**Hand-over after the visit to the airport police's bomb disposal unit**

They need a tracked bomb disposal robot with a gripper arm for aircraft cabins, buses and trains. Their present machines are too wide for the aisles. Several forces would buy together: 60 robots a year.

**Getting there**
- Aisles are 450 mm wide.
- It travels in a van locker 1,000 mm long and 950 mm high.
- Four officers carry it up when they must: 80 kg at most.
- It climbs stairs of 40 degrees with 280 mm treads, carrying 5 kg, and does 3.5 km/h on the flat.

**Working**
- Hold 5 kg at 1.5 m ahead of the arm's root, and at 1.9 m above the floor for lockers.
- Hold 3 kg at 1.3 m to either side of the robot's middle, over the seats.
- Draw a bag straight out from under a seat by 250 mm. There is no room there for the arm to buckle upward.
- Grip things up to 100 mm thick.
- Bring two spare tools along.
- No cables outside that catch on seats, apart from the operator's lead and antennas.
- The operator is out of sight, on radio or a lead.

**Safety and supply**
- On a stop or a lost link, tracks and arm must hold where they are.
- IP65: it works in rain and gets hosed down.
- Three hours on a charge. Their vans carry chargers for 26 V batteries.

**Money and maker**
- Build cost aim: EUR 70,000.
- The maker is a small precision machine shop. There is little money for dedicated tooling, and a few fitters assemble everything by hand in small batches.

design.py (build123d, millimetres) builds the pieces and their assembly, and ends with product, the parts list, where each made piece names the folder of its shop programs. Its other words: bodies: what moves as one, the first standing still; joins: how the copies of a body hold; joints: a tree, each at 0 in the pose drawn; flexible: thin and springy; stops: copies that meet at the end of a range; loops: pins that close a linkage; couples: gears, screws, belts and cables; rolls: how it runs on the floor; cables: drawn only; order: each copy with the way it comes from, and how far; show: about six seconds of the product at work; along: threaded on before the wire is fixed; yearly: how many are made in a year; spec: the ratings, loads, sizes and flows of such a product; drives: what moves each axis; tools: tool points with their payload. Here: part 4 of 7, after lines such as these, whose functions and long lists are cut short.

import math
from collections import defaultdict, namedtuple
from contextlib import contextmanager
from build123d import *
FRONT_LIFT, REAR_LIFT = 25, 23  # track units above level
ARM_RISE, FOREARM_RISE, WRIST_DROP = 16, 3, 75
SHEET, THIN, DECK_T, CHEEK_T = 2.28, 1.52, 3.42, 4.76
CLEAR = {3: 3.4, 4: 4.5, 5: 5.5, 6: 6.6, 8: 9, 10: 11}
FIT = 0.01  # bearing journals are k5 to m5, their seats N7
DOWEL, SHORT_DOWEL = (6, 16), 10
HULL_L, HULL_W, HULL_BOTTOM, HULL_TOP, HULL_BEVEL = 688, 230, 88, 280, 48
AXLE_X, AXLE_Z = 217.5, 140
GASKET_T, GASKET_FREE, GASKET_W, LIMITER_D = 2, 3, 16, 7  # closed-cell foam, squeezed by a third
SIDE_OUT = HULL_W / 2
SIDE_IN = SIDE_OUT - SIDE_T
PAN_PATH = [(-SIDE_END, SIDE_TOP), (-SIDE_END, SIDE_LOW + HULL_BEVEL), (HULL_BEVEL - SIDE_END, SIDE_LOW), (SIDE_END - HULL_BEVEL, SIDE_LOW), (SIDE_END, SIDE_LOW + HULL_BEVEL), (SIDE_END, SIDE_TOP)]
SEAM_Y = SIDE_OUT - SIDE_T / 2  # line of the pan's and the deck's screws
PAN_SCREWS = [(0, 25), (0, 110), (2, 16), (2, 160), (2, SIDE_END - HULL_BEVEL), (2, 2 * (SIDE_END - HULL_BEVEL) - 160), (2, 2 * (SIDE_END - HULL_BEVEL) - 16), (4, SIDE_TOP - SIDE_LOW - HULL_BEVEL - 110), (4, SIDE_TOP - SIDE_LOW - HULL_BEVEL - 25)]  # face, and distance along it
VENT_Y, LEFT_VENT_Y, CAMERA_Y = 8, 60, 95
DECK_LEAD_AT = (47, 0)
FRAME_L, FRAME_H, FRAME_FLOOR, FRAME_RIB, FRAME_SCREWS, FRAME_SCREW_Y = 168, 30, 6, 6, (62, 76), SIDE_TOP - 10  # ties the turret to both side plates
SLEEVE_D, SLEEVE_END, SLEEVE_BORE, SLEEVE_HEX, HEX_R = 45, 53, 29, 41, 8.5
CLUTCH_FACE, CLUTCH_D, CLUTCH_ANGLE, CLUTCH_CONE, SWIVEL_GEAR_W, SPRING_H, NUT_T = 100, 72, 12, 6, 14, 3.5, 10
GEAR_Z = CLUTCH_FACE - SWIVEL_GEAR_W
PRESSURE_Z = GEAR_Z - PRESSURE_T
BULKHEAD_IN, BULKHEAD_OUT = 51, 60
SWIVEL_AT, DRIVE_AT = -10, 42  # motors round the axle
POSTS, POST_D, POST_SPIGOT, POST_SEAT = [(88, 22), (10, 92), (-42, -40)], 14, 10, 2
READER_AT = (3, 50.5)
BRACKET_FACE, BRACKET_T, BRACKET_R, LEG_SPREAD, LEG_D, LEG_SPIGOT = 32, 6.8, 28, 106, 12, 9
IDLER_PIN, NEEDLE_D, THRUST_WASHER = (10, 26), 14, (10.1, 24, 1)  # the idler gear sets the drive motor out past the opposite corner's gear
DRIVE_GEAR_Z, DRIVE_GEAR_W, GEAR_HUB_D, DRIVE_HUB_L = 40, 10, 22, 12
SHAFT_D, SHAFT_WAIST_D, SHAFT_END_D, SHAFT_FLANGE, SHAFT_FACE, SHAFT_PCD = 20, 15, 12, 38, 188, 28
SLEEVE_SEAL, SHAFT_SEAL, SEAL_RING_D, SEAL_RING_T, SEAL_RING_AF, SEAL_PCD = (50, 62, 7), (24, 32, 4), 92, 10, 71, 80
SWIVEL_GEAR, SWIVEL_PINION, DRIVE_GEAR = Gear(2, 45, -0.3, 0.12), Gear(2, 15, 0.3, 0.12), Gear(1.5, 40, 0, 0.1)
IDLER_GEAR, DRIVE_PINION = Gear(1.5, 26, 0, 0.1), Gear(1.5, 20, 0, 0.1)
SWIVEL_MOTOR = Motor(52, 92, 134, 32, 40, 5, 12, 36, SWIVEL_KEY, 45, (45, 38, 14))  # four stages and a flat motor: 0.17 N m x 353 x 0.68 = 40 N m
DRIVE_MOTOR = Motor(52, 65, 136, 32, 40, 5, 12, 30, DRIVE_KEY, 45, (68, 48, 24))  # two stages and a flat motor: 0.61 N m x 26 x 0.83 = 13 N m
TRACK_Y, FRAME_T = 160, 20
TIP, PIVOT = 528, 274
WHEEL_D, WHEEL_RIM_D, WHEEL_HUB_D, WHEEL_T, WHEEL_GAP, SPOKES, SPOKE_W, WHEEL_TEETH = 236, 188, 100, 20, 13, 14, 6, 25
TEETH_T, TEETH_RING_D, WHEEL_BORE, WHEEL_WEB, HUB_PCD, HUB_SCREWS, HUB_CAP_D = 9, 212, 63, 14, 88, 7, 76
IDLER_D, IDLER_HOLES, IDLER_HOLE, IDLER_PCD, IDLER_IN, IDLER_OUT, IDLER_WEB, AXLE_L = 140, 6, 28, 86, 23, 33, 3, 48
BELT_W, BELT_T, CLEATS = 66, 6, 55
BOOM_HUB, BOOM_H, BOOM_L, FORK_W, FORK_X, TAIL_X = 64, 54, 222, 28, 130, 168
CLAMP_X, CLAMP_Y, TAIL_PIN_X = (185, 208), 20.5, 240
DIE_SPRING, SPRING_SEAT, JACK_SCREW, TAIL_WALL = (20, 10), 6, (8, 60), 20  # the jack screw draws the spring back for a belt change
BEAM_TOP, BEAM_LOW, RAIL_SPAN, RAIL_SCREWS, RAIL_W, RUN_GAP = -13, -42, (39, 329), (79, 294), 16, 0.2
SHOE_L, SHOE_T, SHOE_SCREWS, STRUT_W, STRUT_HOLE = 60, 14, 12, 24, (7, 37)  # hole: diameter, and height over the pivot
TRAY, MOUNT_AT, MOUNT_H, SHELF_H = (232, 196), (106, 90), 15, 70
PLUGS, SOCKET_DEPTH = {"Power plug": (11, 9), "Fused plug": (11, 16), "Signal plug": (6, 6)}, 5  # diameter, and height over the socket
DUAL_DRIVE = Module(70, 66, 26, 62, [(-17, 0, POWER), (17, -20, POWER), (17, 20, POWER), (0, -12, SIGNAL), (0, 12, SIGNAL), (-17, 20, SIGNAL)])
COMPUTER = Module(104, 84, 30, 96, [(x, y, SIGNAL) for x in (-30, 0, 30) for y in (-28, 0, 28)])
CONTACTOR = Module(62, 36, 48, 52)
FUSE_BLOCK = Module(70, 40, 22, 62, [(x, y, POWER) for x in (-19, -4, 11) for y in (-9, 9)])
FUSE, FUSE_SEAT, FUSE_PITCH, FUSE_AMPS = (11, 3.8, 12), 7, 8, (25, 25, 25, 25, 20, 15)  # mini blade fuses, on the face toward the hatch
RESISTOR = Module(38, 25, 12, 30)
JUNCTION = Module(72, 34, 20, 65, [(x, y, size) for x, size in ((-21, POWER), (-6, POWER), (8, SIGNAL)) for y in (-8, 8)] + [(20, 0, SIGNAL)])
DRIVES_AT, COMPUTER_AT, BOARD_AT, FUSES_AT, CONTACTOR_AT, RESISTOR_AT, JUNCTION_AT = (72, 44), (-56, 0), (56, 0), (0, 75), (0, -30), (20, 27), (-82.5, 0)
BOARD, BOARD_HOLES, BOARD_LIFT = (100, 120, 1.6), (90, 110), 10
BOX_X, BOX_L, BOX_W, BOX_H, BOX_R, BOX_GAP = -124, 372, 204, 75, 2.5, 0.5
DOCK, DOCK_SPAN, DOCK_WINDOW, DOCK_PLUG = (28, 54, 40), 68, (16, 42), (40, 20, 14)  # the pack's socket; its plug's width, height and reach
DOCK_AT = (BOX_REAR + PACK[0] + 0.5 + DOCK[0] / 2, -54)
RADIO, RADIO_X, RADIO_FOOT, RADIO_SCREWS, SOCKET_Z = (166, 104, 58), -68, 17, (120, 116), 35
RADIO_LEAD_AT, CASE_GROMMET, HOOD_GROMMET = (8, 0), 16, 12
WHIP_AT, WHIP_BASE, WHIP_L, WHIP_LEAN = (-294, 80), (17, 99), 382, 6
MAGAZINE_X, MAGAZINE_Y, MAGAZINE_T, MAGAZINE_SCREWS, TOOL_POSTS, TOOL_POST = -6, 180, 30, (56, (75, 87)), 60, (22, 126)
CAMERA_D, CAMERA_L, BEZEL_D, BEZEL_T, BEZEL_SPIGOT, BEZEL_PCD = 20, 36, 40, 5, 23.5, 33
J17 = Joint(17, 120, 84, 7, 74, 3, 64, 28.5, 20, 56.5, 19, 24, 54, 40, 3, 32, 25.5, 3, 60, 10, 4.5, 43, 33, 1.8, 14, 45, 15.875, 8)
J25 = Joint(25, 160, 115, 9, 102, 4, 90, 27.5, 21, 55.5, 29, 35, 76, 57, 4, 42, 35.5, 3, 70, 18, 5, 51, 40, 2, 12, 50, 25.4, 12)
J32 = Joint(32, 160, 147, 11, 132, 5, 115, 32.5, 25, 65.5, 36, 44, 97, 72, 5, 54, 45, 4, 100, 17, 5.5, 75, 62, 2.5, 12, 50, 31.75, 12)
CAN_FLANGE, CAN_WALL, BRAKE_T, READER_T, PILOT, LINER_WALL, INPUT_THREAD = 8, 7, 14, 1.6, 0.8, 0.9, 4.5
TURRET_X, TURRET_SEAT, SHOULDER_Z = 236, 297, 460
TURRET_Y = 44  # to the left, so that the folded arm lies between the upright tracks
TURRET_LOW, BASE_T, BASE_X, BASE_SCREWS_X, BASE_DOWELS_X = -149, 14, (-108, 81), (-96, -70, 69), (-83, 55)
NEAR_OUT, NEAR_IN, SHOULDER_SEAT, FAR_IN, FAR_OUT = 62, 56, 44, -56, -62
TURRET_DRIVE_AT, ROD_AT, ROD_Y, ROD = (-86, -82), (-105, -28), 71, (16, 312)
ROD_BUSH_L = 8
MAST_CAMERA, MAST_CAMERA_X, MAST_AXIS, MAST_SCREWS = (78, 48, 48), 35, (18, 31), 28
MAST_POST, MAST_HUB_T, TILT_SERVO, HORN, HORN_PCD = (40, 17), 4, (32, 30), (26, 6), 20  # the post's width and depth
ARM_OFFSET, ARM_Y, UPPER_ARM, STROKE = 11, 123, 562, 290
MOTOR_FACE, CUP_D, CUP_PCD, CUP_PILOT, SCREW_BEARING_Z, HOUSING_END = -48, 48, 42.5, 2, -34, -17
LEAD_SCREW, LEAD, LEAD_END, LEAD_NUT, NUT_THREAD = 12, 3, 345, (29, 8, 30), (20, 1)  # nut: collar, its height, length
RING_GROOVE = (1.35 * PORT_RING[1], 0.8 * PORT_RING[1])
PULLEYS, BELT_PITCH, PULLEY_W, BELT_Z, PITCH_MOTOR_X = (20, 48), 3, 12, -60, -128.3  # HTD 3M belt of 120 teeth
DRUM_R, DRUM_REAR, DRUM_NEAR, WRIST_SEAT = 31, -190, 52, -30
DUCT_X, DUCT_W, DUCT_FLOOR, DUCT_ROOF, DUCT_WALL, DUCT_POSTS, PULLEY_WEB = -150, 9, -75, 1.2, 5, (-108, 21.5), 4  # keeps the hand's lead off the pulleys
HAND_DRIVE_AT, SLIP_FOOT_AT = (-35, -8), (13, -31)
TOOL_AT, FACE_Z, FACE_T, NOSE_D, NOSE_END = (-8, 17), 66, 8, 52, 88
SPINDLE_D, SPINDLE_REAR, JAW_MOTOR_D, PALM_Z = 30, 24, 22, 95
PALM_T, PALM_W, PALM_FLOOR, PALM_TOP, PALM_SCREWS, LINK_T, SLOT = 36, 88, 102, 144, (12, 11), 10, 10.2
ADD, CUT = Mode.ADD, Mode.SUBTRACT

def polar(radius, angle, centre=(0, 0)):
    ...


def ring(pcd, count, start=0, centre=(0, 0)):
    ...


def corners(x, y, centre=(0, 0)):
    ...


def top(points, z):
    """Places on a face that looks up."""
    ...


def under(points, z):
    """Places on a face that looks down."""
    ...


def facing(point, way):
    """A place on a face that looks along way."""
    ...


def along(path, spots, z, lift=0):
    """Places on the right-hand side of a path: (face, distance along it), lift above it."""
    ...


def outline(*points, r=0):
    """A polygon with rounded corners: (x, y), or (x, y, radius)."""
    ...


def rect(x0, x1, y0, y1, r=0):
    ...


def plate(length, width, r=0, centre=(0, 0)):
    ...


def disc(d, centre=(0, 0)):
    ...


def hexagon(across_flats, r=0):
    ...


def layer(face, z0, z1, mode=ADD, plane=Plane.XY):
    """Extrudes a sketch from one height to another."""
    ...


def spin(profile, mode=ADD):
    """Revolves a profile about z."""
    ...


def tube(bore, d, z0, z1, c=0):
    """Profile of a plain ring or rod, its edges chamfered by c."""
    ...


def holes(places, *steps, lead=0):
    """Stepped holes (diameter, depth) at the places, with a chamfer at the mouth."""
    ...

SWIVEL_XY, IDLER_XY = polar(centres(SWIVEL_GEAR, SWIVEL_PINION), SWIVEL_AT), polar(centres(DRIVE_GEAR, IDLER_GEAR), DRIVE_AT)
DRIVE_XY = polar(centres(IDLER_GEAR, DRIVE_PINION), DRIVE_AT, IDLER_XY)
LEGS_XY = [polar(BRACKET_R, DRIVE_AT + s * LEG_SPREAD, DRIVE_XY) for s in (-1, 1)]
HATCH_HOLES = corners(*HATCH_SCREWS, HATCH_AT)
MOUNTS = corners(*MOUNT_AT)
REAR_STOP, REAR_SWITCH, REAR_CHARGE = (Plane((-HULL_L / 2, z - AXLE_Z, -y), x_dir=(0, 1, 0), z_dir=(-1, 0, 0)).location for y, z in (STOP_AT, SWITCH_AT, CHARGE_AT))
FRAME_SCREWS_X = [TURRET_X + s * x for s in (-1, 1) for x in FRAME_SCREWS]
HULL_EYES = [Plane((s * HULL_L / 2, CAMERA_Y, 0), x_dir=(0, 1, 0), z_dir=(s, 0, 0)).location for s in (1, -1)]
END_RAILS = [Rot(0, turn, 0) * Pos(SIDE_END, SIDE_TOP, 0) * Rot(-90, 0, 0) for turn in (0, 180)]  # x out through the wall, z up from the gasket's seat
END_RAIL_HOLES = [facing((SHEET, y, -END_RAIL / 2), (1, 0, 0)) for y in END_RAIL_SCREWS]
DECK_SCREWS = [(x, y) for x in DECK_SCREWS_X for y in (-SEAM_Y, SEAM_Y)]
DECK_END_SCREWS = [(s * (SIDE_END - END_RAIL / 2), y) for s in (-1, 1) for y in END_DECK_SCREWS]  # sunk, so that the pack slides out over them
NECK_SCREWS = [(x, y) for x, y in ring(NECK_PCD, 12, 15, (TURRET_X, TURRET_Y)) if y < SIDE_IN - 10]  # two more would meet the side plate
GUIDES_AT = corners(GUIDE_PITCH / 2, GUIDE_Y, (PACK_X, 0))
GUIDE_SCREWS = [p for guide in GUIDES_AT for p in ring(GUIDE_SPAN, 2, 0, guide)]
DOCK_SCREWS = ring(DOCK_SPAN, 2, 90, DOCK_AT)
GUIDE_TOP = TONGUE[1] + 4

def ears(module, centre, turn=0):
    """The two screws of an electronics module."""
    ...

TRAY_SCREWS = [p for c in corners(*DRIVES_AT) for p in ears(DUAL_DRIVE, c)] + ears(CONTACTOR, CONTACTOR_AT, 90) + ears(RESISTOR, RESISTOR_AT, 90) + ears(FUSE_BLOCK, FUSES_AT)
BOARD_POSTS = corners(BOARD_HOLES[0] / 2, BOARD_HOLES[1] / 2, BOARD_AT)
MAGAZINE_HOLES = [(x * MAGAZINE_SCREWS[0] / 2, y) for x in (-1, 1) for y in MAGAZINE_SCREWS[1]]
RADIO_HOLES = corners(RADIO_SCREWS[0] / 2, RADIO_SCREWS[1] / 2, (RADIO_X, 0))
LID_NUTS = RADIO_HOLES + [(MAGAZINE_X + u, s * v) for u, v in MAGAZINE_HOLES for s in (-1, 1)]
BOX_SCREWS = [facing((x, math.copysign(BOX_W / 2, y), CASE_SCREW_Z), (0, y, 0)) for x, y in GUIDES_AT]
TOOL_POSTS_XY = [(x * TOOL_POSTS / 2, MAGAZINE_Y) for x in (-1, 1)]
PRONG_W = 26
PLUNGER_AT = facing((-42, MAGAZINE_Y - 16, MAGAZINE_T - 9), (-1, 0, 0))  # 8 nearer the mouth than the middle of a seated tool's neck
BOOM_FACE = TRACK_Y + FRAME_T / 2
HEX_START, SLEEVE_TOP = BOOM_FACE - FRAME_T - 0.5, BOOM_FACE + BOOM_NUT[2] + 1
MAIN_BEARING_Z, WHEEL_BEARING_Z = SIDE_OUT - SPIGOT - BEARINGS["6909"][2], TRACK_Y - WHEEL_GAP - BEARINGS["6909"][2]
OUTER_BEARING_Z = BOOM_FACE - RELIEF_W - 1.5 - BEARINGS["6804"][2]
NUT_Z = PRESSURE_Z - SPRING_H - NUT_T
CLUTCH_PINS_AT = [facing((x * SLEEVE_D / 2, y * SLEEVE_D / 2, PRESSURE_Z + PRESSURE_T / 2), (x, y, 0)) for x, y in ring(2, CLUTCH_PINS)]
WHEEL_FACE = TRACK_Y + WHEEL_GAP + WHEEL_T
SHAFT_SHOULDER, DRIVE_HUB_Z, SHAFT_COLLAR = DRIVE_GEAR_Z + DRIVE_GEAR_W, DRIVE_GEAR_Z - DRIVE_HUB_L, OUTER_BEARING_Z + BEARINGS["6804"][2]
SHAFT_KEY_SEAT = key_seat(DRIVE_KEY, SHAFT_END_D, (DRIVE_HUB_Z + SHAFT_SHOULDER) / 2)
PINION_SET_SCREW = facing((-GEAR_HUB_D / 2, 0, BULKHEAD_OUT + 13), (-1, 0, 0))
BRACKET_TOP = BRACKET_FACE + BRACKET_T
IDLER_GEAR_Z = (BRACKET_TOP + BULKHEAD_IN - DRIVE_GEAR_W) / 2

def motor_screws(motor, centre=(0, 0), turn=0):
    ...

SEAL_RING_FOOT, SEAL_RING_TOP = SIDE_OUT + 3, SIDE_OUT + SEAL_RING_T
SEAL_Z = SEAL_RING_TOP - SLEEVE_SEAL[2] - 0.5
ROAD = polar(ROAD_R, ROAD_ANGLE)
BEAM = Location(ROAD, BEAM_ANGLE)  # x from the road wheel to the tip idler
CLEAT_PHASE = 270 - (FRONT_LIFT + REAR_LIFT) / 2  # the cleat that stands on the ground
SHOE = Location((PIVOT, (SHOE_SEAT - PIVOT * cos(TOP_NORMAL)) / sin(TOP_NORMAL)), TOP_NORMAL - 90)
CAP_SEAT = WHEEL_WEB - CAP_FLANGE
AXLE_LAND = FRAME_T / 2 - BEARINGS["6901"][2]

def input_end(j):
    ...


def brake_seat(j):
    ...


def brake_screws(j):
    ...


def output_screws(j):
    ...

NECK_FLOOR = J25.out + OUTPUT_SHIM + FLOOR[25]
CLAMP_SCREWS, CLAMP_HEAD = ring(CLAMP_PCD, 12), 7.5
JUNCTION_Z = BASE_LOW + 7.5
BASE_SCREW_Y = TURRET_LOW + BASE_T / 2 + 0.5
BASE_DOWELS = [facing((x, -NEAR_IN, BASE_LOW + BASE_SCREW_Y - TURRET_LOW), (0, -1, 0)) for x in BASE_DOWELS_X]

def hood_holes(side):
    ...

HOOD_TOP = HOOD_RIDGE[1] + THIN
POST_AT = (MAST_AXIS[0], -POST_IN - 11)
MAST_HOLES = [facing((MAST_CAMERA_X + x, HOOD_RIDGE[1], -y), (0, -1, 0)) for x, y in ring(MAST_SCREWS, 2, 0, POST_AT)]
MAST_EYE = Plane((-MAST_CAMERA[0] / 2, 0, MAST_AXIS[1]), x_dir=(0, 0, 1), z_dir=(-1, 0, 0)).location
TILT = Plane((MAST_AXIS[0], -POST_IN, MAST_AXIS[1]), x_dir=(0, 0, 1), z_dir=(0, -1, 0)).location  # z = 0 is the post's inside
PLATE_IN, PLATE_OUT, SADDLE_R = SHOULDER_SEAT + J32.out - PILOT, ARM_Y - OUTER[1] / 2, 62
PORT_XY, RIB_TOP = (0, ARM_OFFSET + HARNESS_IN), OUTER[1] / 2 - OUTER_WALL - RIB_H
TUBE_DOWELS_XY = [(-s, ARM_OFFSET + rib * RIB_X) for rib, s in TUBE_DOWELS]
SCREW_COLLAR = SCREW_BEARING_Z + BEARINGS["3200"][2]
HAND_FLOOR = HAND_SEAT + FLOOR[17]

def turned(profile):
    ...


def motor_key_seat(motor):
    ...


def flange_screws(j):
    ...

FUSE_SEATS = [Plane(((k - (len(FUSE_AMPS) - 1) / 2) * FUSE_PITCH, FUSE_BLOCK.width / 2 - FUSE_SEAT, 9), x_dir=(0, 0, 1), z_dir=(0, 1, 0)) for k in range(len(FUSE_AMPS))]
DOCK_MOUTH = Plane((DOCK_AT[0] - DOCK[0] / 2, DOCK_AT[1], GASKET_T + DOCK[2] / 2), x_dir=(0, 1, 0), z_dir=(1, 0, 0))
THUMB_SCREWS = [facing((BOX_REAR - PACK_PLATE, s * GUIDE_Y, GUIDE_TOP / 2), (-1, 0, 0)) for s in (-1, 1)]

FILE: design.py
def make_battery_socket():
    with BuildPart() as socket:
        layer(plate(*DOCK[:2], 3, DOCK_AT), GASKET_T, GASKET_T + DOCK[2])
        layer(plate(14, DOCK_SPAN + 12, 3, DOCK_AT), GASKET_T, GASKET_T + 4)
        for foot in DOCK_SCREWS:
            layer(disc(10, foot), 0, GASKET_T)
        layer(plate(DOCK_PLUG[0] + 0.6, DOCK_PLUG[1] + 0.6, 6), 0, DOCK_PLUG[2] + 0.5, CUT, DOCK_MOUTH)
        holes(top(DOCK_SCREWS, GASKET_T + 4), (CLEAR[5], GASKET_T + 4))
    return socket.part


def make_thumb_screw():
    return turned([(0, -10), (5, -10, 0.5), (5, 0), (10, 0), (10, 7), (14, 7, 0.5), (14, 15, 0.5), (0, 15)])


RADIO_REAR = facing((-RADIO[0] / 2, -25, SOCKET_Z), (-1, 0, 0))
RADIO_SIDE = facing((-26, -RADIO[1] / 2, SOCKET_Z + 1), (0, -1, 0))


def make_radio():
    with BuildPart() as radio:
        layer(plate(*RADIO[:2], 5), RADIO_FOOT, RADIO_FOOT + RADIO[2])
        chamfer(radio.edges().group_by(Axis.Z)[-1], 1.5)
        for x in (-RADIO_SCREWS[0] / 2, RADIO_SCREWS[0] / 2):
            layer(plate(14, RADIO_SCREWS[1] + 12, 3, (x, 0)), 0, 3)
            layer(plate(14, RADIO[1] - 4, 0, (x, 0)), 3, RADIO_FOOT)
        layer(plate(44, 28, 3), 0, 2, plane=Plane(RADIO_SIDE))
        holes(top(corners(RADIO_SCREWS[0] / 2, RADIO_SCREWS[1] / 2), 3), (CLEAR[4], 3))
        holes([RADIO_REAR, RADIO_SIDE * Location((0, 0, 2))], (12, 10))
    return radio.part


def make_console_plug():
    return turned([(0, -9), (12, -9), (12, 0), (22, 0, 1), (22, 16, 1), (26, 16, 1), (26, 40, 1), (21, 42), (21, 60), (13, 64), (10, 84), (0, 84)])


def make_capped_socket():
    return turned([(0, -8), (12, -8), (12, 0), (18, 0), (18, 3), (14, 3), (14, 4), (17, 4), (17, 11, 1), (0, 11)])

def make_vent():
    with BuildPart() as vent:
        spin([(5, -10), (12, -10), (12, 0), (24, 0), (24, 4), (21, 7), (12, 8.5), (0, 9), (0, 2), (5, 2)])
    return vent.part


def make_stop_button():
    return turned([(0, -42), (15, -42), (15, -14), (16, -14), (16, 0), (22, 0), (22, 5), (14, 5), (14, 12), (30, 12), (30, 18), (24, 22), (0, 23)])


def make_main_switch():
    with BuildPart() as switch:
        spin([(0, -40), (21, -40), (21, -12), (22, -12), (22, 0), (34, 0), (34, 4, 1), (20, 4), (20, 9), (0, 9)])
        layer(plate(36, 7, 3), 4, 17)
    return switch.part


def make_charge_socket():
    return turned([(0, -18), (14, -18), (14, -10), (16, -10), (16, 0), (22, 0), (22, 3), (18, 3), (18, 4), (21, 4), (21, 13, 1), (0, 13)])


def make_gland():
    with BuildPart() as gland:
        spin([(8, -8), (16, -8), (16, 0), (15.2, 0), (15.2, 5.5), (21, 5.5), (21, 19), (15.2, 25), (8, 25)])
        layer(hexagon(19) - disc(8), 0, 3.5)
    return gland.part


def make_camera():
    """Its window looks along z from z = 0."""
    return turned([(0, -CAMERA_L), (CAMERA_D, -CAMERA_L, 1), (CAMERA_D, 0, 0.5), (15, 0), (12, -1.5), (8, -0.8), (0, -0.4)])


def make_tilt_servo():
    d, length = TILT_SERVO
    return turned([(HORN[0] + 0.2, -1), (d, -1), (d, -1 - length, 1), (HORN[1], -1 - length), (HORN[1], -HORN[1] - 0.1), (HORN[0] + 0.2, -HORN[1] - 0.1)])


def make_tilt_horn():
    with BuildPart() as horn:
        spin(tube(HORN[1], HORN[0], -HORN[1], 0))
        holes(top(ring(HORN_PCD, 3), 0), (3, HORN[1] - 1))
    return horn.part


WHIP_SEAT = Location((0, 0, WHIP_BASE[1] - 2), (0, -WHIP_LEAN, 0))


def make_antenna_base():
    with BuildPart() as base:
        spin([(0, -10), (6, -10), (6, 0), (WHIP_BASE[0], 0), (*WHIP_BASE, 2), (0, WHIP_BASE[1])])
        holes([WHIP_SEAT * Location((0, 0, 3))], (9, 3), (5, 13))
    return base.part


def make_whip_antenna():
    return turned([(0, -8), (5, -8), (5, 0), (8, 0), (8, 10), (6, 12), (6, 110), (4, 120), (4, WHIP_L - 14), (6.5, WHIP_L - 12), (6.5, WHIP_L, 1), (0, WHIP_L)])


def make_rod_antenna():
    d, length = ROD
    return turned([(0, -4), (4, -4), (4, -8), (8, -8), (8, 0), (d, 0), (d, 150), (d - 2, 151), (d, 152), (d, length, 2), (0, length)])


def make_index_plunger():
    return turned([(0, -PRONG_W - 3), (2.5, -PRONG_W - 2.7), (4.3, -PRONG_W - 1.8), (5, -PRONG_W - 0.5), (5, -PRONG_W), (8, -PRONG_W), (8, 0), (11, 0), (11, 5), (7, 5), (8, 10), (18, 12), (18, 17, 1.5), (0, 17)])


def make_lead_screw():
    rear = SCREW_BEARING_Z - 9
    with BuildPart() as screw:
        spin([(0, rear), (10, rear, 0.4), (10, SCREW_BEARING_Z), (10 + FIT, SCREW_BEARING_Z), (10 + FIT, SCREW_COLLAR), (14, SCREW_COLLAR), (14, SCREW_COLLAR + 6), (LEAD_SCREW, SCREW_COLLAR + 6), (LEAD_SCREW, LEAD_END, 1), (0, LEAD_END)])
        layer(disc(6) - rect(-4, -2.5, -4, 4), rear, rear + 12, CUT)
    return screw.part


def make_lead_nut():
    collar, seat_z, length = LEAD_NUT
    return turned([(LEAD_SCREW + 0.1, 0), (collar, 0, 1), (collar, seat_z, 1), (NUT_THREAD[0], seat_z), (NUT_THREAD[0], length, 0.8), (LEAD_SCREW + 0.1, length)])


def pulley_d(teeth):
    return teeth * BELT_PITCH / math.pi - 0.76


def pulley_rim(teeth):
    """Flanges and rim from z = 0 down."""
    d = pulley_d(teeth)
    return [(d + 4, 0), (d + 4, -1), (d, -1), (d, 1 - PULLEY_W), (d + 4, 1 - PULLEY_W), (d + 4, -PULLEY_W)]


def make_motor_pulley():
    with BuildPart() as pulley:
        spin([(6, 6), (15, 6), (15, 0), *pulley_rim(PULLEYS[0]), (6, -PULLEY_W)])
        holes([facing((-7.5, 0, 3), (-1, 0, 0))], (3, 5.5))
    return pulley.part


def make_wrist_pulley():
    face = WRIST_SEAT + input_end(J17) - BELT_Z
    with BuildPart() as pulley:
        spin([(J17.bore, face), (J17.in_d + 0.04, face), (J17.in_d + 0.04, 0), *pulley_rim(PULLEYS[1]), (J17.in_d + 1, -PULLEY_W), (J17.in_d + 1, face - PULLEY_WEB), (J17.bore, face - PULLEY_WEB)])
        holes(top(ring(J17.in_pcd, 6), face), (3.2, PULLEY_WEB))
    return pulley.part


def make_timing_belt():
    def loop(lift):
        small, large = [pulley_d(n) / 2 + lift for n in PULLEYS]
        a = math.degrees(math.acos((large - small) / -PITCH_MOTOR_X))
        ends = [[polar(large, t) for t in (180 - a, 0, a - 180)], [polar(small, t, (PITCH_MOTOR_X, 0)) for t in (a + 180, 180, 180 - a)]]
        return Wire([e for arc, other in (ends, ends[::-1]) for e in (Edge.make_three_point_arc(*arc), Edge.make_line(arc[2], other[0]))])

    with BuildPart() as belt:
        layer(Face(loop(1.2), [loop(0)]), 1.5 - PULLEY_W, -1.5)
    return belt.part


SLIP_SPAN, SLIP_D = (SPINDLE_REAR - 25, SPINDLE_REAR - 1), 15.5  # a capsule on the tool's axis, behind the spindle
SLIP_SCREW = facing((SLIP_FOOT_AT[1] - TOOL_AT[0], HAND_FLOOR - TOOL_AT[1] + 3, SLIP_FOOT_AT[0]), (0, 1, 0))


def make_slip_ring_rotor():
    return turned([(0, SLIP_SPAN[1] - 6), (8, SLIP_SPAN[1] - 6), (8, SPINDLE_REAR), (JAW_MOTOR_D, SPINDLE_REAR), (JAW_MOTOR_D, SPINDLE_REAR + 3), (0, SPINDLE_REAR + 3)])


def make_slip_ring_stator():
    """With its torque arm."""
    x, y, z = SLIP_SCREW.position
    with BuildPart() as stator:
        spin(tube(0, SLIP_D, *SLIP_SPAN))
        layer(rect(x - 4, x + 4, y - 3, y), z - 4, z + 8)
        layer(outline((x - 4, y - 3), (x + 4, y - 3), (-2, -6), (-6, -2), (x - 4, y + 1)), z + 4, z + 8)
        holes(top([(0, 0)], SLIP_SPAN[1]), (8.1, 6.1))
        holes([SLIP_SCREW], (CLEAR[3], 3))
    return stator.part


def make_lead_seal():
    with BuildPart() as seal:
        layer(rect(13.2, PALM_T / 2, -2.7, 2.7), PALM_Z - 3, PALM_Z + 0.4)
        holes([facing((PALM_T / 2, 0, PALM_Z - 1.5), (1, 0, 0))], (1.6, 5))
    return seal.part


JAW_SCREW = (PALM_Z - 10, 135)


def make_jaw_motor():
    with BuildPart() as motor:
        spin([(0, SPINDLE_REAR + 6), (JAW_MOTOR_D, SPINDLE_REAR + 6, 1), (JAW_MOTOR_D, PALM_Z - 3), (26, PALM_Z - 3), (26, PALM_Z), (6.1, PALM_Z), (6.1, JAW_SCREW[0]), (0, JAW_SCREW[0])])
        layer(rect(8, 14, -2.5, 2.5), SPINDLE_REAR, PALM_Z, CUT)  # way for the leads
    return motor.part


def make_jaw_screw():
    return turned(tube(0, 6, *JAW_SCREW, 0.5))

# ---------------------------------------------------------------- Assembly: where each copy stands, in the order of work

places, bodies, steps = defaultdict(list), {"hull": []}, [[]]
joins, joints, couples, drives, loops, stops, tyres, cables = [], [], [], [], [], [], [], []
HERE, OVER = Location(), Rot(180, 0, 0)
UP, DOWN, X, Y = (0, 0, 1), (0, 0, -1), (1, 0, 0), (0, 1, 0)


def lift(z, turn=0):
    return Location((0, 0, z), (0, 0, turn))


def point(frame, at=(0, 0, 0)):
    return [round(v, 3) for v in (frame * Location(at)).position]


def heading(frame, way):
    return [round(v, 6) + 0 for v in (frame * Location(way)).position - frame.position]


def copy(name, body, frame):
    places[name].append(frame)
    bodies.setdefault(body, []).append(f"{name}-{len(places[name])}")
    return bodies[body][-1]


def step(names, frame, way, travel=80, then=None):
    route = {"path": [heading(frame, Vector(way) * travel), heading(frame, then)]} if then else {"from": heading(frame, way), "travel": travel}
    steps[-1].append({"put": names, **(route if steps[-1] else {})})


def put(name, body, frame, way=UP, spots=(HERE,), travel=80, **joined):
    """Copies that come from one way of the frame; press or glue names what they are joined to."""
    names = [copy(name, body, frame * spot) for spot in spots]
    step(names, frame, way, travel)
    joins.extend([new, other, how] for new in names for how, other in joined.items())
    return names[0]


def unit(parts, frame, way=UP, travel=80):
    """The parts of one bought unit: (name, body) or (name, body, place in the frame)."""
    names = [copy(name, body, frame * (spot[0] if spot else HERE)) for name, body, *spot in parts]
    step(names, frame, way, travel)
    return names


def screws(name, body, frame, spots, travel=60):
    """Each goes in along its own axis."""
    ways = defaultdict(list)
    for spot in spots:
        ways[tuple(round(v, 3) for v in heading(frame * spot, UP))].append(frame * spot)
    for batch in ways.values():
        step([copy(name, body, place) for place in batch], batch[0], UP, travel)


def dowels(d, body, frame, spots, tight_in):
    """Short dowels that stand half out of a face."""
    put(f"Dowel {d}x{SHORT_DOWEL}", body, frame, heading(spots[0], UP), [spot * lift(-SHORT_DOWEL / 2) for spot in spots], 15, press=tight_in)


def bearing(size, outer_body, inner_body, frame, way, housing=None, shaft=None):
    outer, inner = unit([(f"Bearing {size} outer", outer_body), (f"Bearing {size} inner", inner_body)], frame, way)
    joins.extend([ring_name, seat, "press"] for ring_name, seat in ((outer, housing), (inner, shaft)) if seat)
    return outer, inner


@contextmanager
def aside(name, frame, way, travel=150, then=None):
    """What is built on the bench, and then goes in as one; then: a move that comes before the last."""
    steps.append([])
    yield
    built = steps.pop()
    steps[-1].append({"group": name, "steps": built})
    step([f"@{name}"], frame, way, travel, then)


def bedded(*pairs):
    joins.extend([*pair, "glue"] for pair in pairs)


def joint(name, on, moves, frame, axis=UP, kind="hinge", **more):
    joints.append({"name": name, "type": kind, "on": on, "moves": moves, "at": point(frame), "axis": heading(frame, axis), **more})


def mesh_turn(gear, turn, pinion, toward):
    """How far a pinion stands turned to mesh with a gear that stands at turn."""
    return toward + 180 + 180 / pinion.teeth - (turn - toward) * gear.teeth / pinion.teeth


def camera_in_bezel(body, frame, screw):
    bezel = put("Camera bezel", body, frame)
    screws(screw, body, frame, top(ring(BEZEL_PCD, 3), BEZEL_T))
    put("Camera", body, frame * lift(BEZEL_T), glue=bezel)
    return bezel


def module(name, size, body, frame, length=6):
    """An electronics unit, its two screws and the plugs of its leads; gives the places where the leads leave the plugs."""
    case = put(name, body, frame)
    screws(f"Cap screw M3x{length}", body, frame, top(ears(size, (0, 0)), 2))
    for kind in PLUGS:
        if spots := [(x, y) for x, y, socket in size.sockets if socket == kind]:
            put(kind, body, frame, UP, top(spots, size.height), 15, press=case)
    return [(body, frame * Pos(x, y, size.height + PLUGS[kind][1])) for x, y, kind in size.sockets]


def corner_drive(c, frame, side, sleeve_turn, wheel_turn):
    """One corner's swivel sleeve, clutch, drive shaft and both motors, on the inside of its side plate."""
    track, sprocket, pinion_body, idler_body, motor_body = (f"{c} {part}" for part in ("track", "sprocket", "pinion", "idler gear", "drive motor"))
    sleeve_at, shaft_at = frame * lift(0, sleeve_turn), frame * lift(0, wheel_turn)
    swivel_at, drive_at = frame * Location(SWIVEL_XY), frame * Location(DRIVE_XY)
    pinion_at = swivel_at * lift(0, mesh_turn(SWIVEL_GEAR, SWIVEL_AT, SWIVEL_PINION, SWIVEL_AT))
    idler_turn = mesh_turn(DRIVE_GEAR, wheel_turn, IDLER_GEAR, DRIVE_AT)
    idler_at, motor_gear_at = frame * Location(IDLER_XY, idler_turn), drive_at * lift(0, mesh_turn(IDLER_GEAR, idler_turn, DRIVE_PINION, DRIVE_AT))
    main = bearing("6909", "hull", track, frame * lift(MAIN_BEARING_Z), DOWN, side)
    journal = bearing("6804", "hull", pinion_body, swivel_at * lift(SIDE_IN), DOWN, side)
    with aside(f"{c} sleeve", frame, DOWN):
        sleeve = put("Swivel sleeve", track, sleeve_at)
        shaft_rings = [bearing("6804", track, sprocket, frame * lift(OUTER_BEARING_Z), UP, sleeve)[1]]
        put("Spacer tube", sprocket, frame, DOWN, travel=120)
        shaft_rings.append(bearing("6804", track, sprocket, frame * lift(SLEEVE_END), DOWN, sleeve)[1])
        put("Shaft seal", track, frame * lift(SLEEVE_TOP - SHAFT_SEAL[2]), press=sleeve)
        gear = put("Swivel gear", track, frame * lift(0, SWIVEL_AT), DOWN)
        for pin_at in CLUTCH_PINS_AT:
            put("Dowel 4x10", track, sleeve_at * pin_at * lift(-6.5), press=sleeve)
        pressure = put("Pressure plate", track, sleeve_at, DOWN)
        put("Swivel encoder ring", track, frame * lift(PRESSURE_Z), DOWN, glue=pressure)
        put("Disc spring", track, frame * lift(PRESSURE_Z - SPRING_H), DOWN)
        put("Clutch nut", track, frame * lift(NUT_Z), DOWN)
    pinion = put("Swivel pinion", pinion_body, pinion_at, DOWN, press=journal[1])
    bedded(*[(put("Bulkhead post", "hull", frame * spot, DOWN), side) for spot in top(POSTS, 0)])
    put("Bonded seal", "hull", frame, UP, top(POSTS, SIDE_OUT))
    screws("Button screw M6x20", "hull", frame, top(POSTS, SIDE_OUT + 1))
    with aside(f"{c} bulkhead", frame, DOWN):
        bulkhead = put("Bulkhead", "hull", frame)
        rear = bearing("6808", "hull", track, frame * lift(SLEEVE_END), UP, bulkhead)
        put("Swivel encoder reader", "hull", frame * Location((*READER_AT, BULKHEAD_OUT), (0, 0, math.degrees(math.atan2(*READER_AT[::-1])))))
        screws("Cap screw M3x10", "hull", frame, top([READER_AT], BULKHEAD_OUT + 4))
        swivel_motor = unit([("Swivel motor", "hull", swivel_at * lift(BULKHEAD_IN, SWIVEL_AT)), ("Swivel motor shaft", pinion_body, pinion_at * lift(BULKHEAD_IN))], HERE, heading(frame, DOWN))
        screws("Cap screw M5x16", "hull", frame, top(motor_screws(SWIVEL_MOTOR, SWIVEL_XY, SWIVEL_AT), BULKHEAD_OUT))
        put("Swivel key", pinion_body, pinion_at * lift(BULKHEAD_IN) * motor_key_seat(SWIVEL_MOTOR).location, press=swivel_motor[1])
        with aside(f"{c} drive motor", frame, DOWN, 60):
            bracket = put("Drive bracket", "hull", frame)
            put("Idler pin", "hull", idler_at * lift(BRACKET_FACE), press=bracket)
            drive_motor = unit([("Drive motor", "hull", drive_at * lift(BRACKET_FACE, DRIVE_AT)), ("Drive motor shaft", motor_body, motor_gear_at * lift(BRACKET_FACE))], HERE, heading(frame, DOWN))
            screws("Sunk screw M5x12", "hull", frame, top(motor_screws(DRIVE_MOTOR, DRIVE_XY, DRIVE_AT), BRACKET_TOP))
            put("Drive key", motor_body, motor_gear_at * lift(BRACKET_FACE) * motor_key_seat(DRIVE_MOTOR).location, travel=12, press=drive_motor[1])
            motor_gear = put("Drive pinion", motor_body, motor_gear_at * lift(DRIVE_GEAR_Z + SHAFT_SHOULDER) * OVER, DOWN)
            put("End washer", motor_body, drive_at * lift(SHAFT_SHOULDER + DRIVE_HUB_L))
            screws("Button screw M5x10", motor_body, drive_at, [lift(SHAFT_SHOULDER + DRIVE_HUB_L + 1.2)])
            put("Thrust washer", "hull", idler_at * lift(BRACKET_TOP))
            with aside(idler_body, frame, UP, 40):
                idler = put("Idler gear", idler_body, idler_at * lift(IDLER_GEAR_Z))
                put("Needle bush", idler_body, idler_at * lift(IDLER_GEAR_Z), press=idler)
            put("Thrust washer", "hull", idler_at * lift(BULKHEAD_IN - THRUST_WASHER[2]))
        screws("Cap screw M5x20", "hull", frame, top(LEGS_XY, BULKHEAD_OUT))
    screws("Cap screw M6x16", "hull", frame, under(POSTS, BULKHEAD_IN), 90)
    screws("Set screw M4x5", pinion_body, pinion_at, [PINION_SET_SCREW])
    holder = put("Seal ring", "hull", frame)
    screws("Sunk screw M4x16", "hull", frame, top(ring(SEAL_PCD, 4, 30), SEAL_RING_TOP))
    put("Sleeve seal", "hull", frame * lift(SEAL_Z), press=holder)
    put("Seal race", track, frame, glue=sleeve)  # retaining compound seals its bore
    bedded((holder, side))
    joins.extend([[main[1], sleeve, "press"], [rear[1], sleeve, "press"]])

    inner_body = f"{c} inner wheel"
    with aside(inner_body, frame, UP):
        wheel_at = shaft_at * lift(TRACK_Y - WHEEL_GAP) * OVER
        inner_wheel = put("Spoked wheel", inner_body, wheel_at)
        wheel_ring = bearing("6909", inner_body, track, frame * lift(WHEEL_BEARING_Z), UP, inner_wheel)[1]
        put("Bearing cap", inner_body, wheel_at, DOWN)
        screws("Button screw M4x8", inner_body, wheel_at, under(ring(HUB_PCD, HUB_SCREWS), CAP_SEAT))
    joins.append([wheel_ring, sleeve, "glue"])  # a slip fit with retaining compound, between the seal's race and the spacer
    put("Sleeve spacer", track, frame * lift(TRACK_Y - WHEEL_GAP))
    yield
    put("Boom nut", track, sleeve_at * lift(BOOM_FACE))
    with aside(sprocket, frame, UP, 180):
        shaft = put("Drive shaft", sprocket, shaft_at)
        put("Drive key", sprocket, shaft_at * SHAFT_KEY_SEAT.location)
        put("Wheel hub", sprocket, shaft_at)
        screws("Cap screw M4x12", sprocket, shaft_at, top(ring(SHAFT_PCD, 6), WHEEL_FACE + 1))
        wheel = put("Spoked wheel", sprocket, shaft_at * lift(TRACK_Y + WHEEL_GAP), DOWN, travel=180)
        screws("Sunk screw M4x10", sprocket, shaft_at, top(ring(HUB_PCD, HUB_SCREWS), WHEEL_FACE + 4))
    joins.extend([inner, shaft, "press"] for inner in shaft_rings)
    put("Shaft spacer", sprocket, frame * lift(SHAFT_SHOULDER), DOWN, travel=140)
    shaft_gear = put("Drive gear", sprocket, shaft_at, DOWN, travel=140)
    put("End washer", sprocket, frame * lift(DRIVE_HUB_Z) * OVER, travel=140)
    screws("Button screw M5x10", sprocket, frame, [lift(DRIVE_HUB_Z - 1.2) * OVER], 140)

    joint(f"{c} pinion", "hull", pinion_body, swivel_at * lift(GEAR_Z))
    joint(f"{c} drive", "hull", sprocket, frame * lift(TRACK_Y), heading(frame.inverse(), Y))
    joint(f"{c} drive motor", "hull", motor_body, drive_at * lift(DRIVE_GEAR_Z), heading(frame.inverse(), Y))
    joint(inner_body, track, inner_body, frame * lift(TRACK_Y), heading(frame.inverse(), Y))
    joint(idler_body, "hull", idler_body, idler_at * lift(DRIVE_GEAR_Z), heading(frame.inverse(), Y))
    couples.append({"follows": idler_body, "drive": f"{c} drive", "ratio": -DRIVE_GEAR.teeth / IDLER_GEAR.teeth, "between": [idler, shaft_gear]})
    couples.append({"follows": motor_body, "drive": idler_body, "ratio": -IDLER_GEAR.teeth / DRIVE_PINION.teeth, "between": [motor_gear, idler]})
    drives.append({"joint": f"{c} swivel", "by": swivel_motor, "rated": 115, "peak": 170, "speed": 30, "brake": True})
    drives.append({"joint": f"{c} drive", "by": drive_motor, "rated": 25, "peak": 38, "speed": 520, "brake": True})  # 4 km/h; 820 N in all, where 45 degrees with the load takes 670
    yield pinion, gear, wheel, inner_wheel


def track_frame(c, frame, outward):
    """Boom, tensioner, rocker and idlers; gives one disc of each idler."""
    track, discs, t = f"{c} track", {}, FRAME_T / 2
    with aside(track, frame, outward):
        rocker = put("Rocker", track, frame)
        for body, centre in ((f"{c} road wheel", ROAD), (f"{c} tip idler", (TIP, 0))):
            at = frame * Location(centre)
            first = bearing("6901", track, body, at * lift(AXLE_LAND), UP, rocker)
            axle = put("Idler axle", body, at, DOWN, press=first[1])
            bearing("6901", track, body, at * lift(-t), DOWN, rocker, axle)
            for face in (at, at * OVER):
                discs[body] = put("Idler disc", body, face)
                screws("Button screw M6x16", body, face, [lift(IDLER_OUT - 4)])
            joint(body, track, body, at, heading(at.inverse(), Y))
        put("Slide rail", track, frame * BEAM, (0, -1, 0))
        screws("Cap screw M5x20", track, frame * BEAM, [facing((x, BEAM_LOW - 10, 0), (0, -1, 0)) for x in RAIL_SCREWS])
        put("Slide shoe", track, frame * SHOE, Y)
        screws("Cap screw M4x16", track, frame * SHOE, [facing((s * SHOE_SCREWS / 2, 8, 0), Y) for s in (-1, 1)])
        put("Tension spring", track, frame * facing((TAIL_X, 0, 0), (-1, 0, 0)))
        put("Swivel boom", track, frame, (-1, 0, 0), travel=120)
        jack_at = frame * Plane((FORK_X - SPRING_SEAT, 0, 0), x_dir=Y, z_dir=(-1, 0, 0)).location
        step([copy("Jack screw", track, jack_at)], jack_at, UP, JACK_SCREW[1] + 2, (0, 60, 0))
        for face in (frame, frame * OVER):
            put("Tensioner cheek", track, face * lift(t), X)
        for face in (frame, frame * OVER):
            screws("Cap screw M5x30", track, face, top([(CLAMP_X[0], CLAMP_Y), (CLAMP_X[1], -CLAMP_Y)], t + CHEEK_T))
        pivot = frame * Location((PIVOT, 0)) * (HERE if outward == UP else OVER)
        put("Pivot washer", track, pivot * lift(t + CHEEK_T))
        screws("Pivot screw", track, pivot, [lift(t + CHEEK_T + 2)])
        put("Pivot nut", track, pivot * OVER * lift(t + CHEEK_T))  # the jack screw is eased, the spring tensions the belt, then the cheeks are clamped
    return discs


def corner(c, frame, side, forward, rise):
    """forward: 1 if the track unit points along the side plate's x."""
    unit_at = frame * lift(TRACK_Y) * Rot(0, 90 - 90 * forward, 0) * lift(0, rise)
    drive = corner_drive(c, frame, side, forward * rise, 90 + forward * (rise + CLEAT_PHASE - 90))
    next(drive)
    discs = track_frame(c, unit_at, (0, 0, forward))
    pinion, gear, wheel, inner_wheel = next(drive)
    belt, cords = (copy(name, f"{c} track", unit_at) for name in ("Track belt", "Track cords"))
    joins.append([belt, cords, "overmould"])
    steps[-1].append({"group": f"{c} belt", "steps": [{"put": [cords]}, {"put": [belt], "from": heading(unit_at, UP), "travel": BELT_W}]})
    steps[-1].append({"put": [f"@{c} belt"], "in_place": "wound"})  # it is endless: with the tensioner drawn back it is levered over sprocket, tip idler and, last, the road wheel
    tyres.append([f"{c} drive", belt])
    joint(f"{c} swivel", "hull", f"{c} track", unit_at * lift(forward * (SIDE_IN - TRACK_Y)), range=(-80 - rise, 95 - rise))
    couples.append({"follows": f"{c} pinion", "drive": f"{c} swivel", "ratio": -forward * SWIVEL_GEAR.teeth / SWIVEL_PINION.teeth, "between": [pinion, gear]})
    couples.extend({"follows": name, "drive": f"{c} drive", "between": [roller, wheel], "belt": belt} for name, roller in (*discs.items(), (f"{c} inner wheel", inner_wheel)))


# ---- Hull
RIGHT = Pos(0, 0, AXLE_Z) * Plane.XZ.location
LEFT = Rot(0, 0, 180) * RIGHT
CORNERS = {}
pan = put("Belly pan", "hull", RIGHT)
for eye in HULL_EYES:
    put("Clinch nut M3", "hull", RIGHT * eye, DOWN, under(ring(BEZEL_PCD, 3), -SHEET), press=pan)
for name, spot, nut in (("Stop button", REAR_STOP, "M16x1"), ("Main switch", REAR_SWITCH, "M22x1.5"), ("Charge socket", REAR_CHARGE, "M16x1")):
    put(name, "hull", RIGHT * spot)
    put(f"Lock nut {nut}", "hull", RIGHT * spot * lift(-SHEET) * OVER)
end_rails = [put("End rail", "hull", RIGHT * rail) for rail in END_RAILS]
screws("Button screw M4x8", "hull", RIGHT, [rail * p for rail in END_RAILS for p in END_RAIL_HOLES])
for side_name, plate_name, side_at, vent_y, ends in (("right", "Side plate", RIGHT, VENT_Y, ("front", "rear")), ("left", "Left side plate", LEFT, LEFT_VENT_Y, ("rear", "front"))):
    with aside(f"{side_name} side", side_at, UP, 220):
        side = put(plate_name, "hull", side_at)
        put("Breather vent", "hull", side_at * Pos(0, vent_y, SIDE_OUT))
        for end, sense in zip(ends, (1, -1)):
            CORNERS[f"{end} {side_name}"] = side_at * Pos(sense * AXLE_X, 0, 0)
            corner(f"{end} {side_name}", CORNERS[f"{end} {side_name}"], side, sense, FRONT_LIFT if end == "front" else REAR_LIFT)
    screws("Button screw M4x10", "hull", side_at, along(PAN_PATH, PAN_SCREWS, SEAM_Y, SHEET), 30)
    bedded(*[(side, piece) for piece in (pan, *end_rails)])
bedded(*[(rail, pan) for rail in end_rails])
for eye in HULL_EYES:
    bedded((camera_in_bezel("hull", RIGHT * eye, "Cap screw M3x10"), pan))

TRAY_AT = lift(HULL_BOTTOM + SHEET + MOUNT_H)
SHELF_AT = TRAY_AT * lift(SHEET + SHELF_H)
FUSE_BLOCK_AT = TRAY_AT * Pos(*FUSES_AT, SHEET)
bedded(*[(put("Rubber mount", "hull", TRAY_AT * spot, travel=220), pan) for spot in top(MOUNTS, -MOUNT_H)])
screws("Button screw M4x6", "hull", HERE, under(MOUNTS, HULL_BOTTOM))
with aside("drive tray", HERE, UP, 220):
    tray = put("Drive tray", "hull", TRAY_AT)
    put("Clinch nut M3", "hull", TRAY_AT, DOWN, under(TRAY_SCREWS, 0), press=tray)
    hull_drives = {(x, y): module("Dual servo drive", DUAL_DRIVE, "hull", TRAY_AT * Location((x, y, SHEET), 0 if x > 0 else 180)) for x, y in corners(*DRIVES_AT)}
    module("Contactor", CONTACTOR, "hull", TRAY_AT * Pos(*CONTACTOR_AT, SHEET) * lift(0, 90))
    module("Brake resistor", RESISTOR, "hull", TRAY_AT * Pos(*RESISTOR_AT, SHEET) * lift(0, 90))
    fuses = module("Fuse block", FUSE_BLOCK, "hull", FUSE_BLOCK_AT)
put("Standoff", "hull", TRAY_AT, UP, top(MOUNTS, SHEET), 200)
with aside("computer shelf", HERE, UP):
    shelf = put("Computer shelf", "hull", SHELF_AT)
    put("Clinch nut M3", "hull", SHELF_AT, DOWN, under(ears(COMPUTER, COMPUTER_AT), 0), press=shelf)
    put("Board standoff", "hull", SHELF_AT, DOWN, top(BOARD_POSTS, 0), press=shelf)
    computer = module("Computer", COMPUTER, "hull", SHELF_AT * Pos(*COMPUTER_AT, SHEET))
    put("Power board", "hull", SHELF_AT * Pos(*BOARD_AT, BOARD_LIFT))
    screws("Cap screw M3x8", "hull", SHELF_AT, top(BOARD_POSTS, BOARD_LIFT + BOARD[2]))
screws("Cap screw M4x10", "hull", SHELF_AT, top(MOUNTS, SHEET), 120)
for amps, plane in zip(FUSE_AMPS, FUSE_SEATS):
    put(f"Fuse {amps} A", "hull", FUSE_BLOCK_AT * plane.location, press="Fuse block-1")
put("Hatch gasket", "hull", LEFT * lift(SIDE_OUT + (GASKET_T - GASKET_FREE) / 2), glue=side)  # self-adhesive
put("Gasket limiter", "hull", LEFT, UP, top(HATCH_HOLES, SIDE_OUT))
put("Fuse hatch", "hull", LEFT * lift(SIDE_OUT + GASKET_T))
screws("Button screw M5x12", "hull", LEFT, top(HATCH_HOLES, SIDE_OUT + GASKET_T + DECK_T))


# ---- Arm joints
def motor_and_brake(j, frame, fixed, rotor_body, housing):
    """From the back of a reducer: hub, rotor, stator, brake and encoder."""
    n, rear = j.size, brake_seat(j) - BRAKE_T
    hub = put(f"Rotor hub {n}", rotor_body, frame, DOWN)
    motor = unit([(f"Stator {n}", fixed), (f"Windings {n}", fixed), (f"Rotor {n}", rotor_body)], frame, DOWN)
    joins.extend([[motor[0], housing, "glue"], [motor[2], hub, "glue"]])
    unit([(f"Brake {n}", fixed), (f"Brake disc {n}", rotor_body)], frame, DOWN)
    unit([(f"Encoder board {n}", fixed), (f"Encoder ring {n}", rotor_body)], frame, DOWN)
    screws(f"Cap screw M{j.in_screw}x{j.tie}", rotor_body, frame, under(ring(j.in_pcd, 6), rear - 3))
    screws("Cap screw M3x25", fixed, frame, under(brake_screws(j), rear - READER_T))
    return [motor[0], motor[2]]


def reducer(name, j, frame, fixed, output, turn=0):
    """The unit on its seat, with the hinge of its input; gives the input's body."""
    rotor_body = f"{name} rotor"
    parts = unit([(f"Reducer {j.size} housing", fixed), (f"Reducer {j.size} output", output, lift(0, turn)), (f"Reducer {j.size} input", rotor_body)], frame)
    joint(rotor_body, fixed, rotor_body, frame)
    couples.append({"follows": rotor_body, "drive": name, "ratio": -j.ratio, "between": [parts[2], parts[1]], "unit": True})
    return rotor_body


def canned_joint(name, j, frame, fixed, output, turn=0):
    rotor_body = reducer(name, j, frame, fixed, output, turn)
    can = put(f"Motor can {j.size}", fixed, frame, DOWN, travel=110)
    screws(f"Cap screw M{j.screw}x{20 if j is J17 else 30}", fixed, frame, top(flange_screws(j), j.flange_t))
    return motor_and_brake(j, frame, fixed, rotor_body, can)


def drive(name, by, rated, peak, speed, brake=True):
    """A reducer's nominal torque holds at 2000 rpm; turret, shoulder and elbow turn slower, and are rated within its mean load."""
    drives.append({"joint": name, "by": by, "rated": rated, "peak": peak, "speed": speed, "brake": brake})


# ---- Deck and turret
DECK_AT, BASE_AT = lift(HULL_TOP - DECK_T), Pos(TURRET_X, TURRET_Y, TURRET_SEAT)
TURRET_AT, WALL_AT = BASE_AT * OVER, Pos(TURRET_X, TURRET_Y, SHOULDER_Z) * Plane.XZ.location
SHOULDER_AT = WALL_AT * lift(SHOULDER_SEAT, 180)
deck_gasket = put("Deck gasket", "hull", DECK_AT * lift(-(GASKET_T + GASKET_FREE) / 2))
joins.extend([deck_gasket, rail, "glue"] for rail in end_rails)  # self-adhesive
put("Gasket limiter", "hull", DECK_AT, UP, top(DECK_SCREWS + DECK_END_SCREWS, -GASKET_T))

with aside("deck", HERE, UP):
    base = put("Turret base", "turret", BASE_AT)
    put("Dowel 6x16", "turret", BASE_AT, (0, -1, 0), [spot * lift(NEAR_OUT - NEAR_IN - DOWEL[1]) for spot in BASE_DOWELS], press=base)
    put("Bearing clamp", "hull", TURRET_AT)
    unit([("Slewing ring outer", "hull"), ("Slewing ring inner", "turret")], BASE_AT, DOWN)  # it takes the arm's tilting moment; the reducer's flange clamps its inner ring
    drive("turret", canned_joint("turret", J25, TURRET_AT, "turret", "hull"), 90, 176, 30)
    put("Output shim", "hull", TURRET_AT * lift(J25.out))
    neck = put("Turret neck", "hull", TURRET_AT)
    screws("Cap screw M4x12", "hull", TURRET_AT, top(output_screws(J25), NECK_FLOOR))
    screws("Cap screw M3x20", "hull", TURRET_AT, top(CLAMP_SCREWS, CLAMP_HEAD))
    put("Cable liner 25", "hull", TURRET_AT, travel=130, glue=neck)
    deck = put("Deck", "hull", DECK_AT, DOWN)
    put("Turret frame", "hull", DECK_AT, DOWN)
    screws("Cap screw M5x20", "hull", DECK_AT, under(NECK_SCREWS, -FRAME_FLOOR))
    bedded((neck, deck))
    put("Blind nut M5", "hull", DECK_AT, DOWN, under(GUIDE_SCREWS + DOCK_SCREWS, 0), press=deck)
    put("Lead gland", "hull", DECK_AT * Pos(*DECK_LEAD_AT, DECK_T))
    put("Lock nut M16x1.5", "hull", DECK_AT, DOWN, under([DECK_LEAD_AT], 0))
    junction = module("Junction box", JUNCTION, "turret", BASE_AT * Pos(*JUNCTION_AT, JUNCTION_Z) * lift(0, 90))
screws("Button screw M5x12", "hull", DECK_AT, top(DECK_SCREWS, DECK_T))
screws("Sunk screw M4x12", "hull", DECK_AT, top(DECK_END_SCREWS, DECK_T))
for side_at, front in ((RIGHT, 1), (LEFT, -1)):
    frame_screws = [(front * x, FRAME_SCREW_Y) for x in FRAME_SCREWS_X]
    step([copy("Bonded seal", "hull", side_at * spot) for spot in top(frame_screws, SIDE_OUT)], side_at, UP, 6)
    screws("Button screw M6x20", "hull", side_at, top(frame_screws, SIDE_OUT + 1), 25)
joint("turret", "hull", "turret", BASE_AT, range=(-205, 205))

# ---- Battery, radio and tool magazines
BOX_AT = lift(HULL_TOP)
LID_AT = BOX_AT * lift(BOX_H)
put("Battery gasket", "hull", BOX_AT * Pos(*DOCK_AT, (GASKET_T - GASKET_FREE) / 2), glue=deck)  # self-adhesive
put("Battery socket", "hull", BOX_AT)
screws("Cap screw M5x16", "hull", BOX_AT, top(DOCK_SCREWS, GASKET_T + 4))
put("Battery guide", "hull", BOX_AT, UP, [Location((x, y), 0 if y > 0 else 180) for x, y in GUIDES_AT])
screws("Cap screw M5x25", "hull", BOX_AT, top(GUIDE_SCREWS, GUIDE_TOP))
with aside("battery case", HERE, UP):
    case = put("Battery case", "hull", BOX_AT)
    put("Clinch nut M4", "hull", LID_AT, DOWN, under(LID_NUTS, -SHEET), press=case)
    put("Case grommet", "hull", LID_AT * Pos(*RADIO_LEAD_AT, -SHEET))
    put("Antenna base", "hull", LID_AT * Location(WHIP_AT))
    put("Nut M6", "hull", LID_AT, DOWN, under([WHIP_AT], -SHEET))
screws("Button screw M4x10", "hull", BOX_AT, BOX_SCREWS, 15)
put("Battery", "hull", BOX_AT, (-1, 0, 0), travel=360)
screws("Thumb screw", "hull", BOX_AT, THUMB_SCREWS, 30)
RADIO_AT = LID_AT * Pos(RADIO_X, 0, 0)
put("Radio box", "hull", RADIO_AT)
screws("Cap screw M4x8", "hull", LID_AT, top(RADIO_HOLES, 3))
put("Console plug", "hull", RADIO_AT * RADIO_REAR)
put("Socket cap", "hull", RADIO_AT * RADIO_SIDE * lift(2))
for turn in (0, 180):
    magazine_at = LID_AT * Pos(MAGAZINE_X, 0, 0) * lift(0, turn)
    with aside(f"magazine {turn}", HERE, UP):
        put("Magazine base", "hull", magazine_at)
        put("Magazine post", "hull", magazine_at, UP, top(TOOL_POSTS_XY, MAGAZINE_T))
        screws("Cap screw M6x25", "hull", magazine_at, under(TOOL_POSTS_XY, 20))
        put("Index plunger", "hull", magazine_at * PLUNGER_AT)
    screws("Cap screw M4x10", "hull", magazine_at, top(MAGAZINE_HOLES, 5))

# ---- Shoulder and telescope
ARM_AT = WALL_AT * lift(0, -ARM_RISE)
TUBE_AT = ARM_AT * Plane((0, ARM_OFFSET, ARM_Y), x_dir=Y, z_dir=(-1, 0, 0)).location
with aside("shoulder", WALL_AT, UP):
    near_wall = put("Shoulder wall", "turret", WALL_AT)
    drive("shoulder", canned_joint("shoulder", J32, SHOULDER_AT, "turret", "upper arm", -ARM_RISE), 280, 372, 18)  # 2.7 N m x 160 x 0.65
screws("Button screw M6x16", "turret", WALL_AT, top([(x, BASE_SCREW_Y) for x in BASE_SCREWS_X], NEAR_OUT), 30)
with aside("far wall", WALL_AT, DOWN, 45):
    far_wall = put("Turret wall", "turret", WALL_AT)
    turret_drive = module("Dual servo drive", DUAL_DRIVE, "turret", WALL_AT * Pos(*TURRET_DRIVE_AT, FAR_IN), 8)
    ROD_FOOT = Pos(TURRET_X + ROD_AT[0], TURRET_Y - FAR_OUT, SHOULDER_Z + ROD_AT[1])
    rod_bracket = put("Antenna bracket", "turret", ROD_FOOT, Y)
    screws("Cap screw M4x20", "turret", ROD_FOOT, [facing((x, 14, 0), Y) for x in (-9, 9)])
    joins.append([put("Antenna bush", "turret", WALL_AT * Pos(ROD_AT[0], ROD_AT[1] - 9, FAR_IN - ROD_BUSH_L), press=far_wall), rod_bracket, "press"])
screws("Button screw M6x16", "turret", WALL_AT, under([(x, BASE_SCREW_Y) for x in BASE_SCREWS_X], FAR_OUT), 30)
MAST_AT = Pos(TURRET_X + MAST_CAMERA_X, TURRET_Y, SHOULDER_Z + HOOD_TOP)
with aside("front hood", WALL_AT, X):
    front_hood = put("Front hood", "turret", WALL_AT)
    put("Hood grommet", "turret", MAST_AT * Pos(*POST_AT, -THIN))
    with aside("overview camera", MAST_AT, UP):
        camera_case = put("Camera case", "mast camera", MAST_AT)
        bedded((camera_in_bezel("mast camera", MAST_AT * MAST_EYE, "Tapping screw"), camera_case))
        tilt_servo = unit([("Tilt servo", "mast camera"), ("Tilt horn", "turret")], MAST_AT * TILT)
        joins.append([tilt_servo[0], camera_case, "glue"])
        camera_post = put("Camera post", "turret", MAST_AT, (0, -1, 0))
        put("Camera hub", "turret", MAST_AT * TILT)
        screws("Sunk screw M3x25", "turret", MAST_AT * TILT, top(ring(HORN_PCD, 3), MAST_POST[1] + MAST_HUB_T))
    screws("Tapping screw", "turret", WALL_AT, MAST_HOLES)
screws("Button screw M3x6", "turret", WALL_AT, hood_holes(1), 15)
rear_hood = put("Rear hood", "turret", WALL_AT, DOWN, travel=150)
screws("Button screw M3x6", "turret", WALL_AT, hood_holes(0), 15)
bedded(*[(piece, wall) for piece in (base, rear_hood, front_hood) for wall in (near_wall, far_wall)], (front_hood, base), (rear_hood, base), (rear_hood, front_hood), (camera_post, front_hood))
joint("camera tilt", "turret", "mast camera", MAST_AT * TILT, DOWN, range=(0, 190), after={"elbow": -40})
drive("camera tilt", tilt_servo, 1, 2, 90, False)
with aside("shoulder plate", ARM_AT, UP):
    saddle = put("Shoulder plate", "upper arm", ARM_AT)
    put("Dowel 6x16", "upper arm", ARM_AT, UP, top(TUBE_DOWELS_XY, PLATE_OUT - DOWEL[1] / 2 - 1), press=saddle)
    put("Cable liner 32", "upper arm", SHOULDER_AT, DOWN, glue=saddle)
screws("Cap screw M5x12", "upper arm", ARM_AT, top(output_screws(J32), PLATE_OUT - 5.4))
joint("shoulder", "turret", "upper arm", SHOULDER_AT, range=(-205, 8), after={"elbow": -100})

put("Port O-ring", "upper arm", ARM_AT * Pos(*PORT_XY, PLATE_OUT - RING_GROOVE[1] / 2))
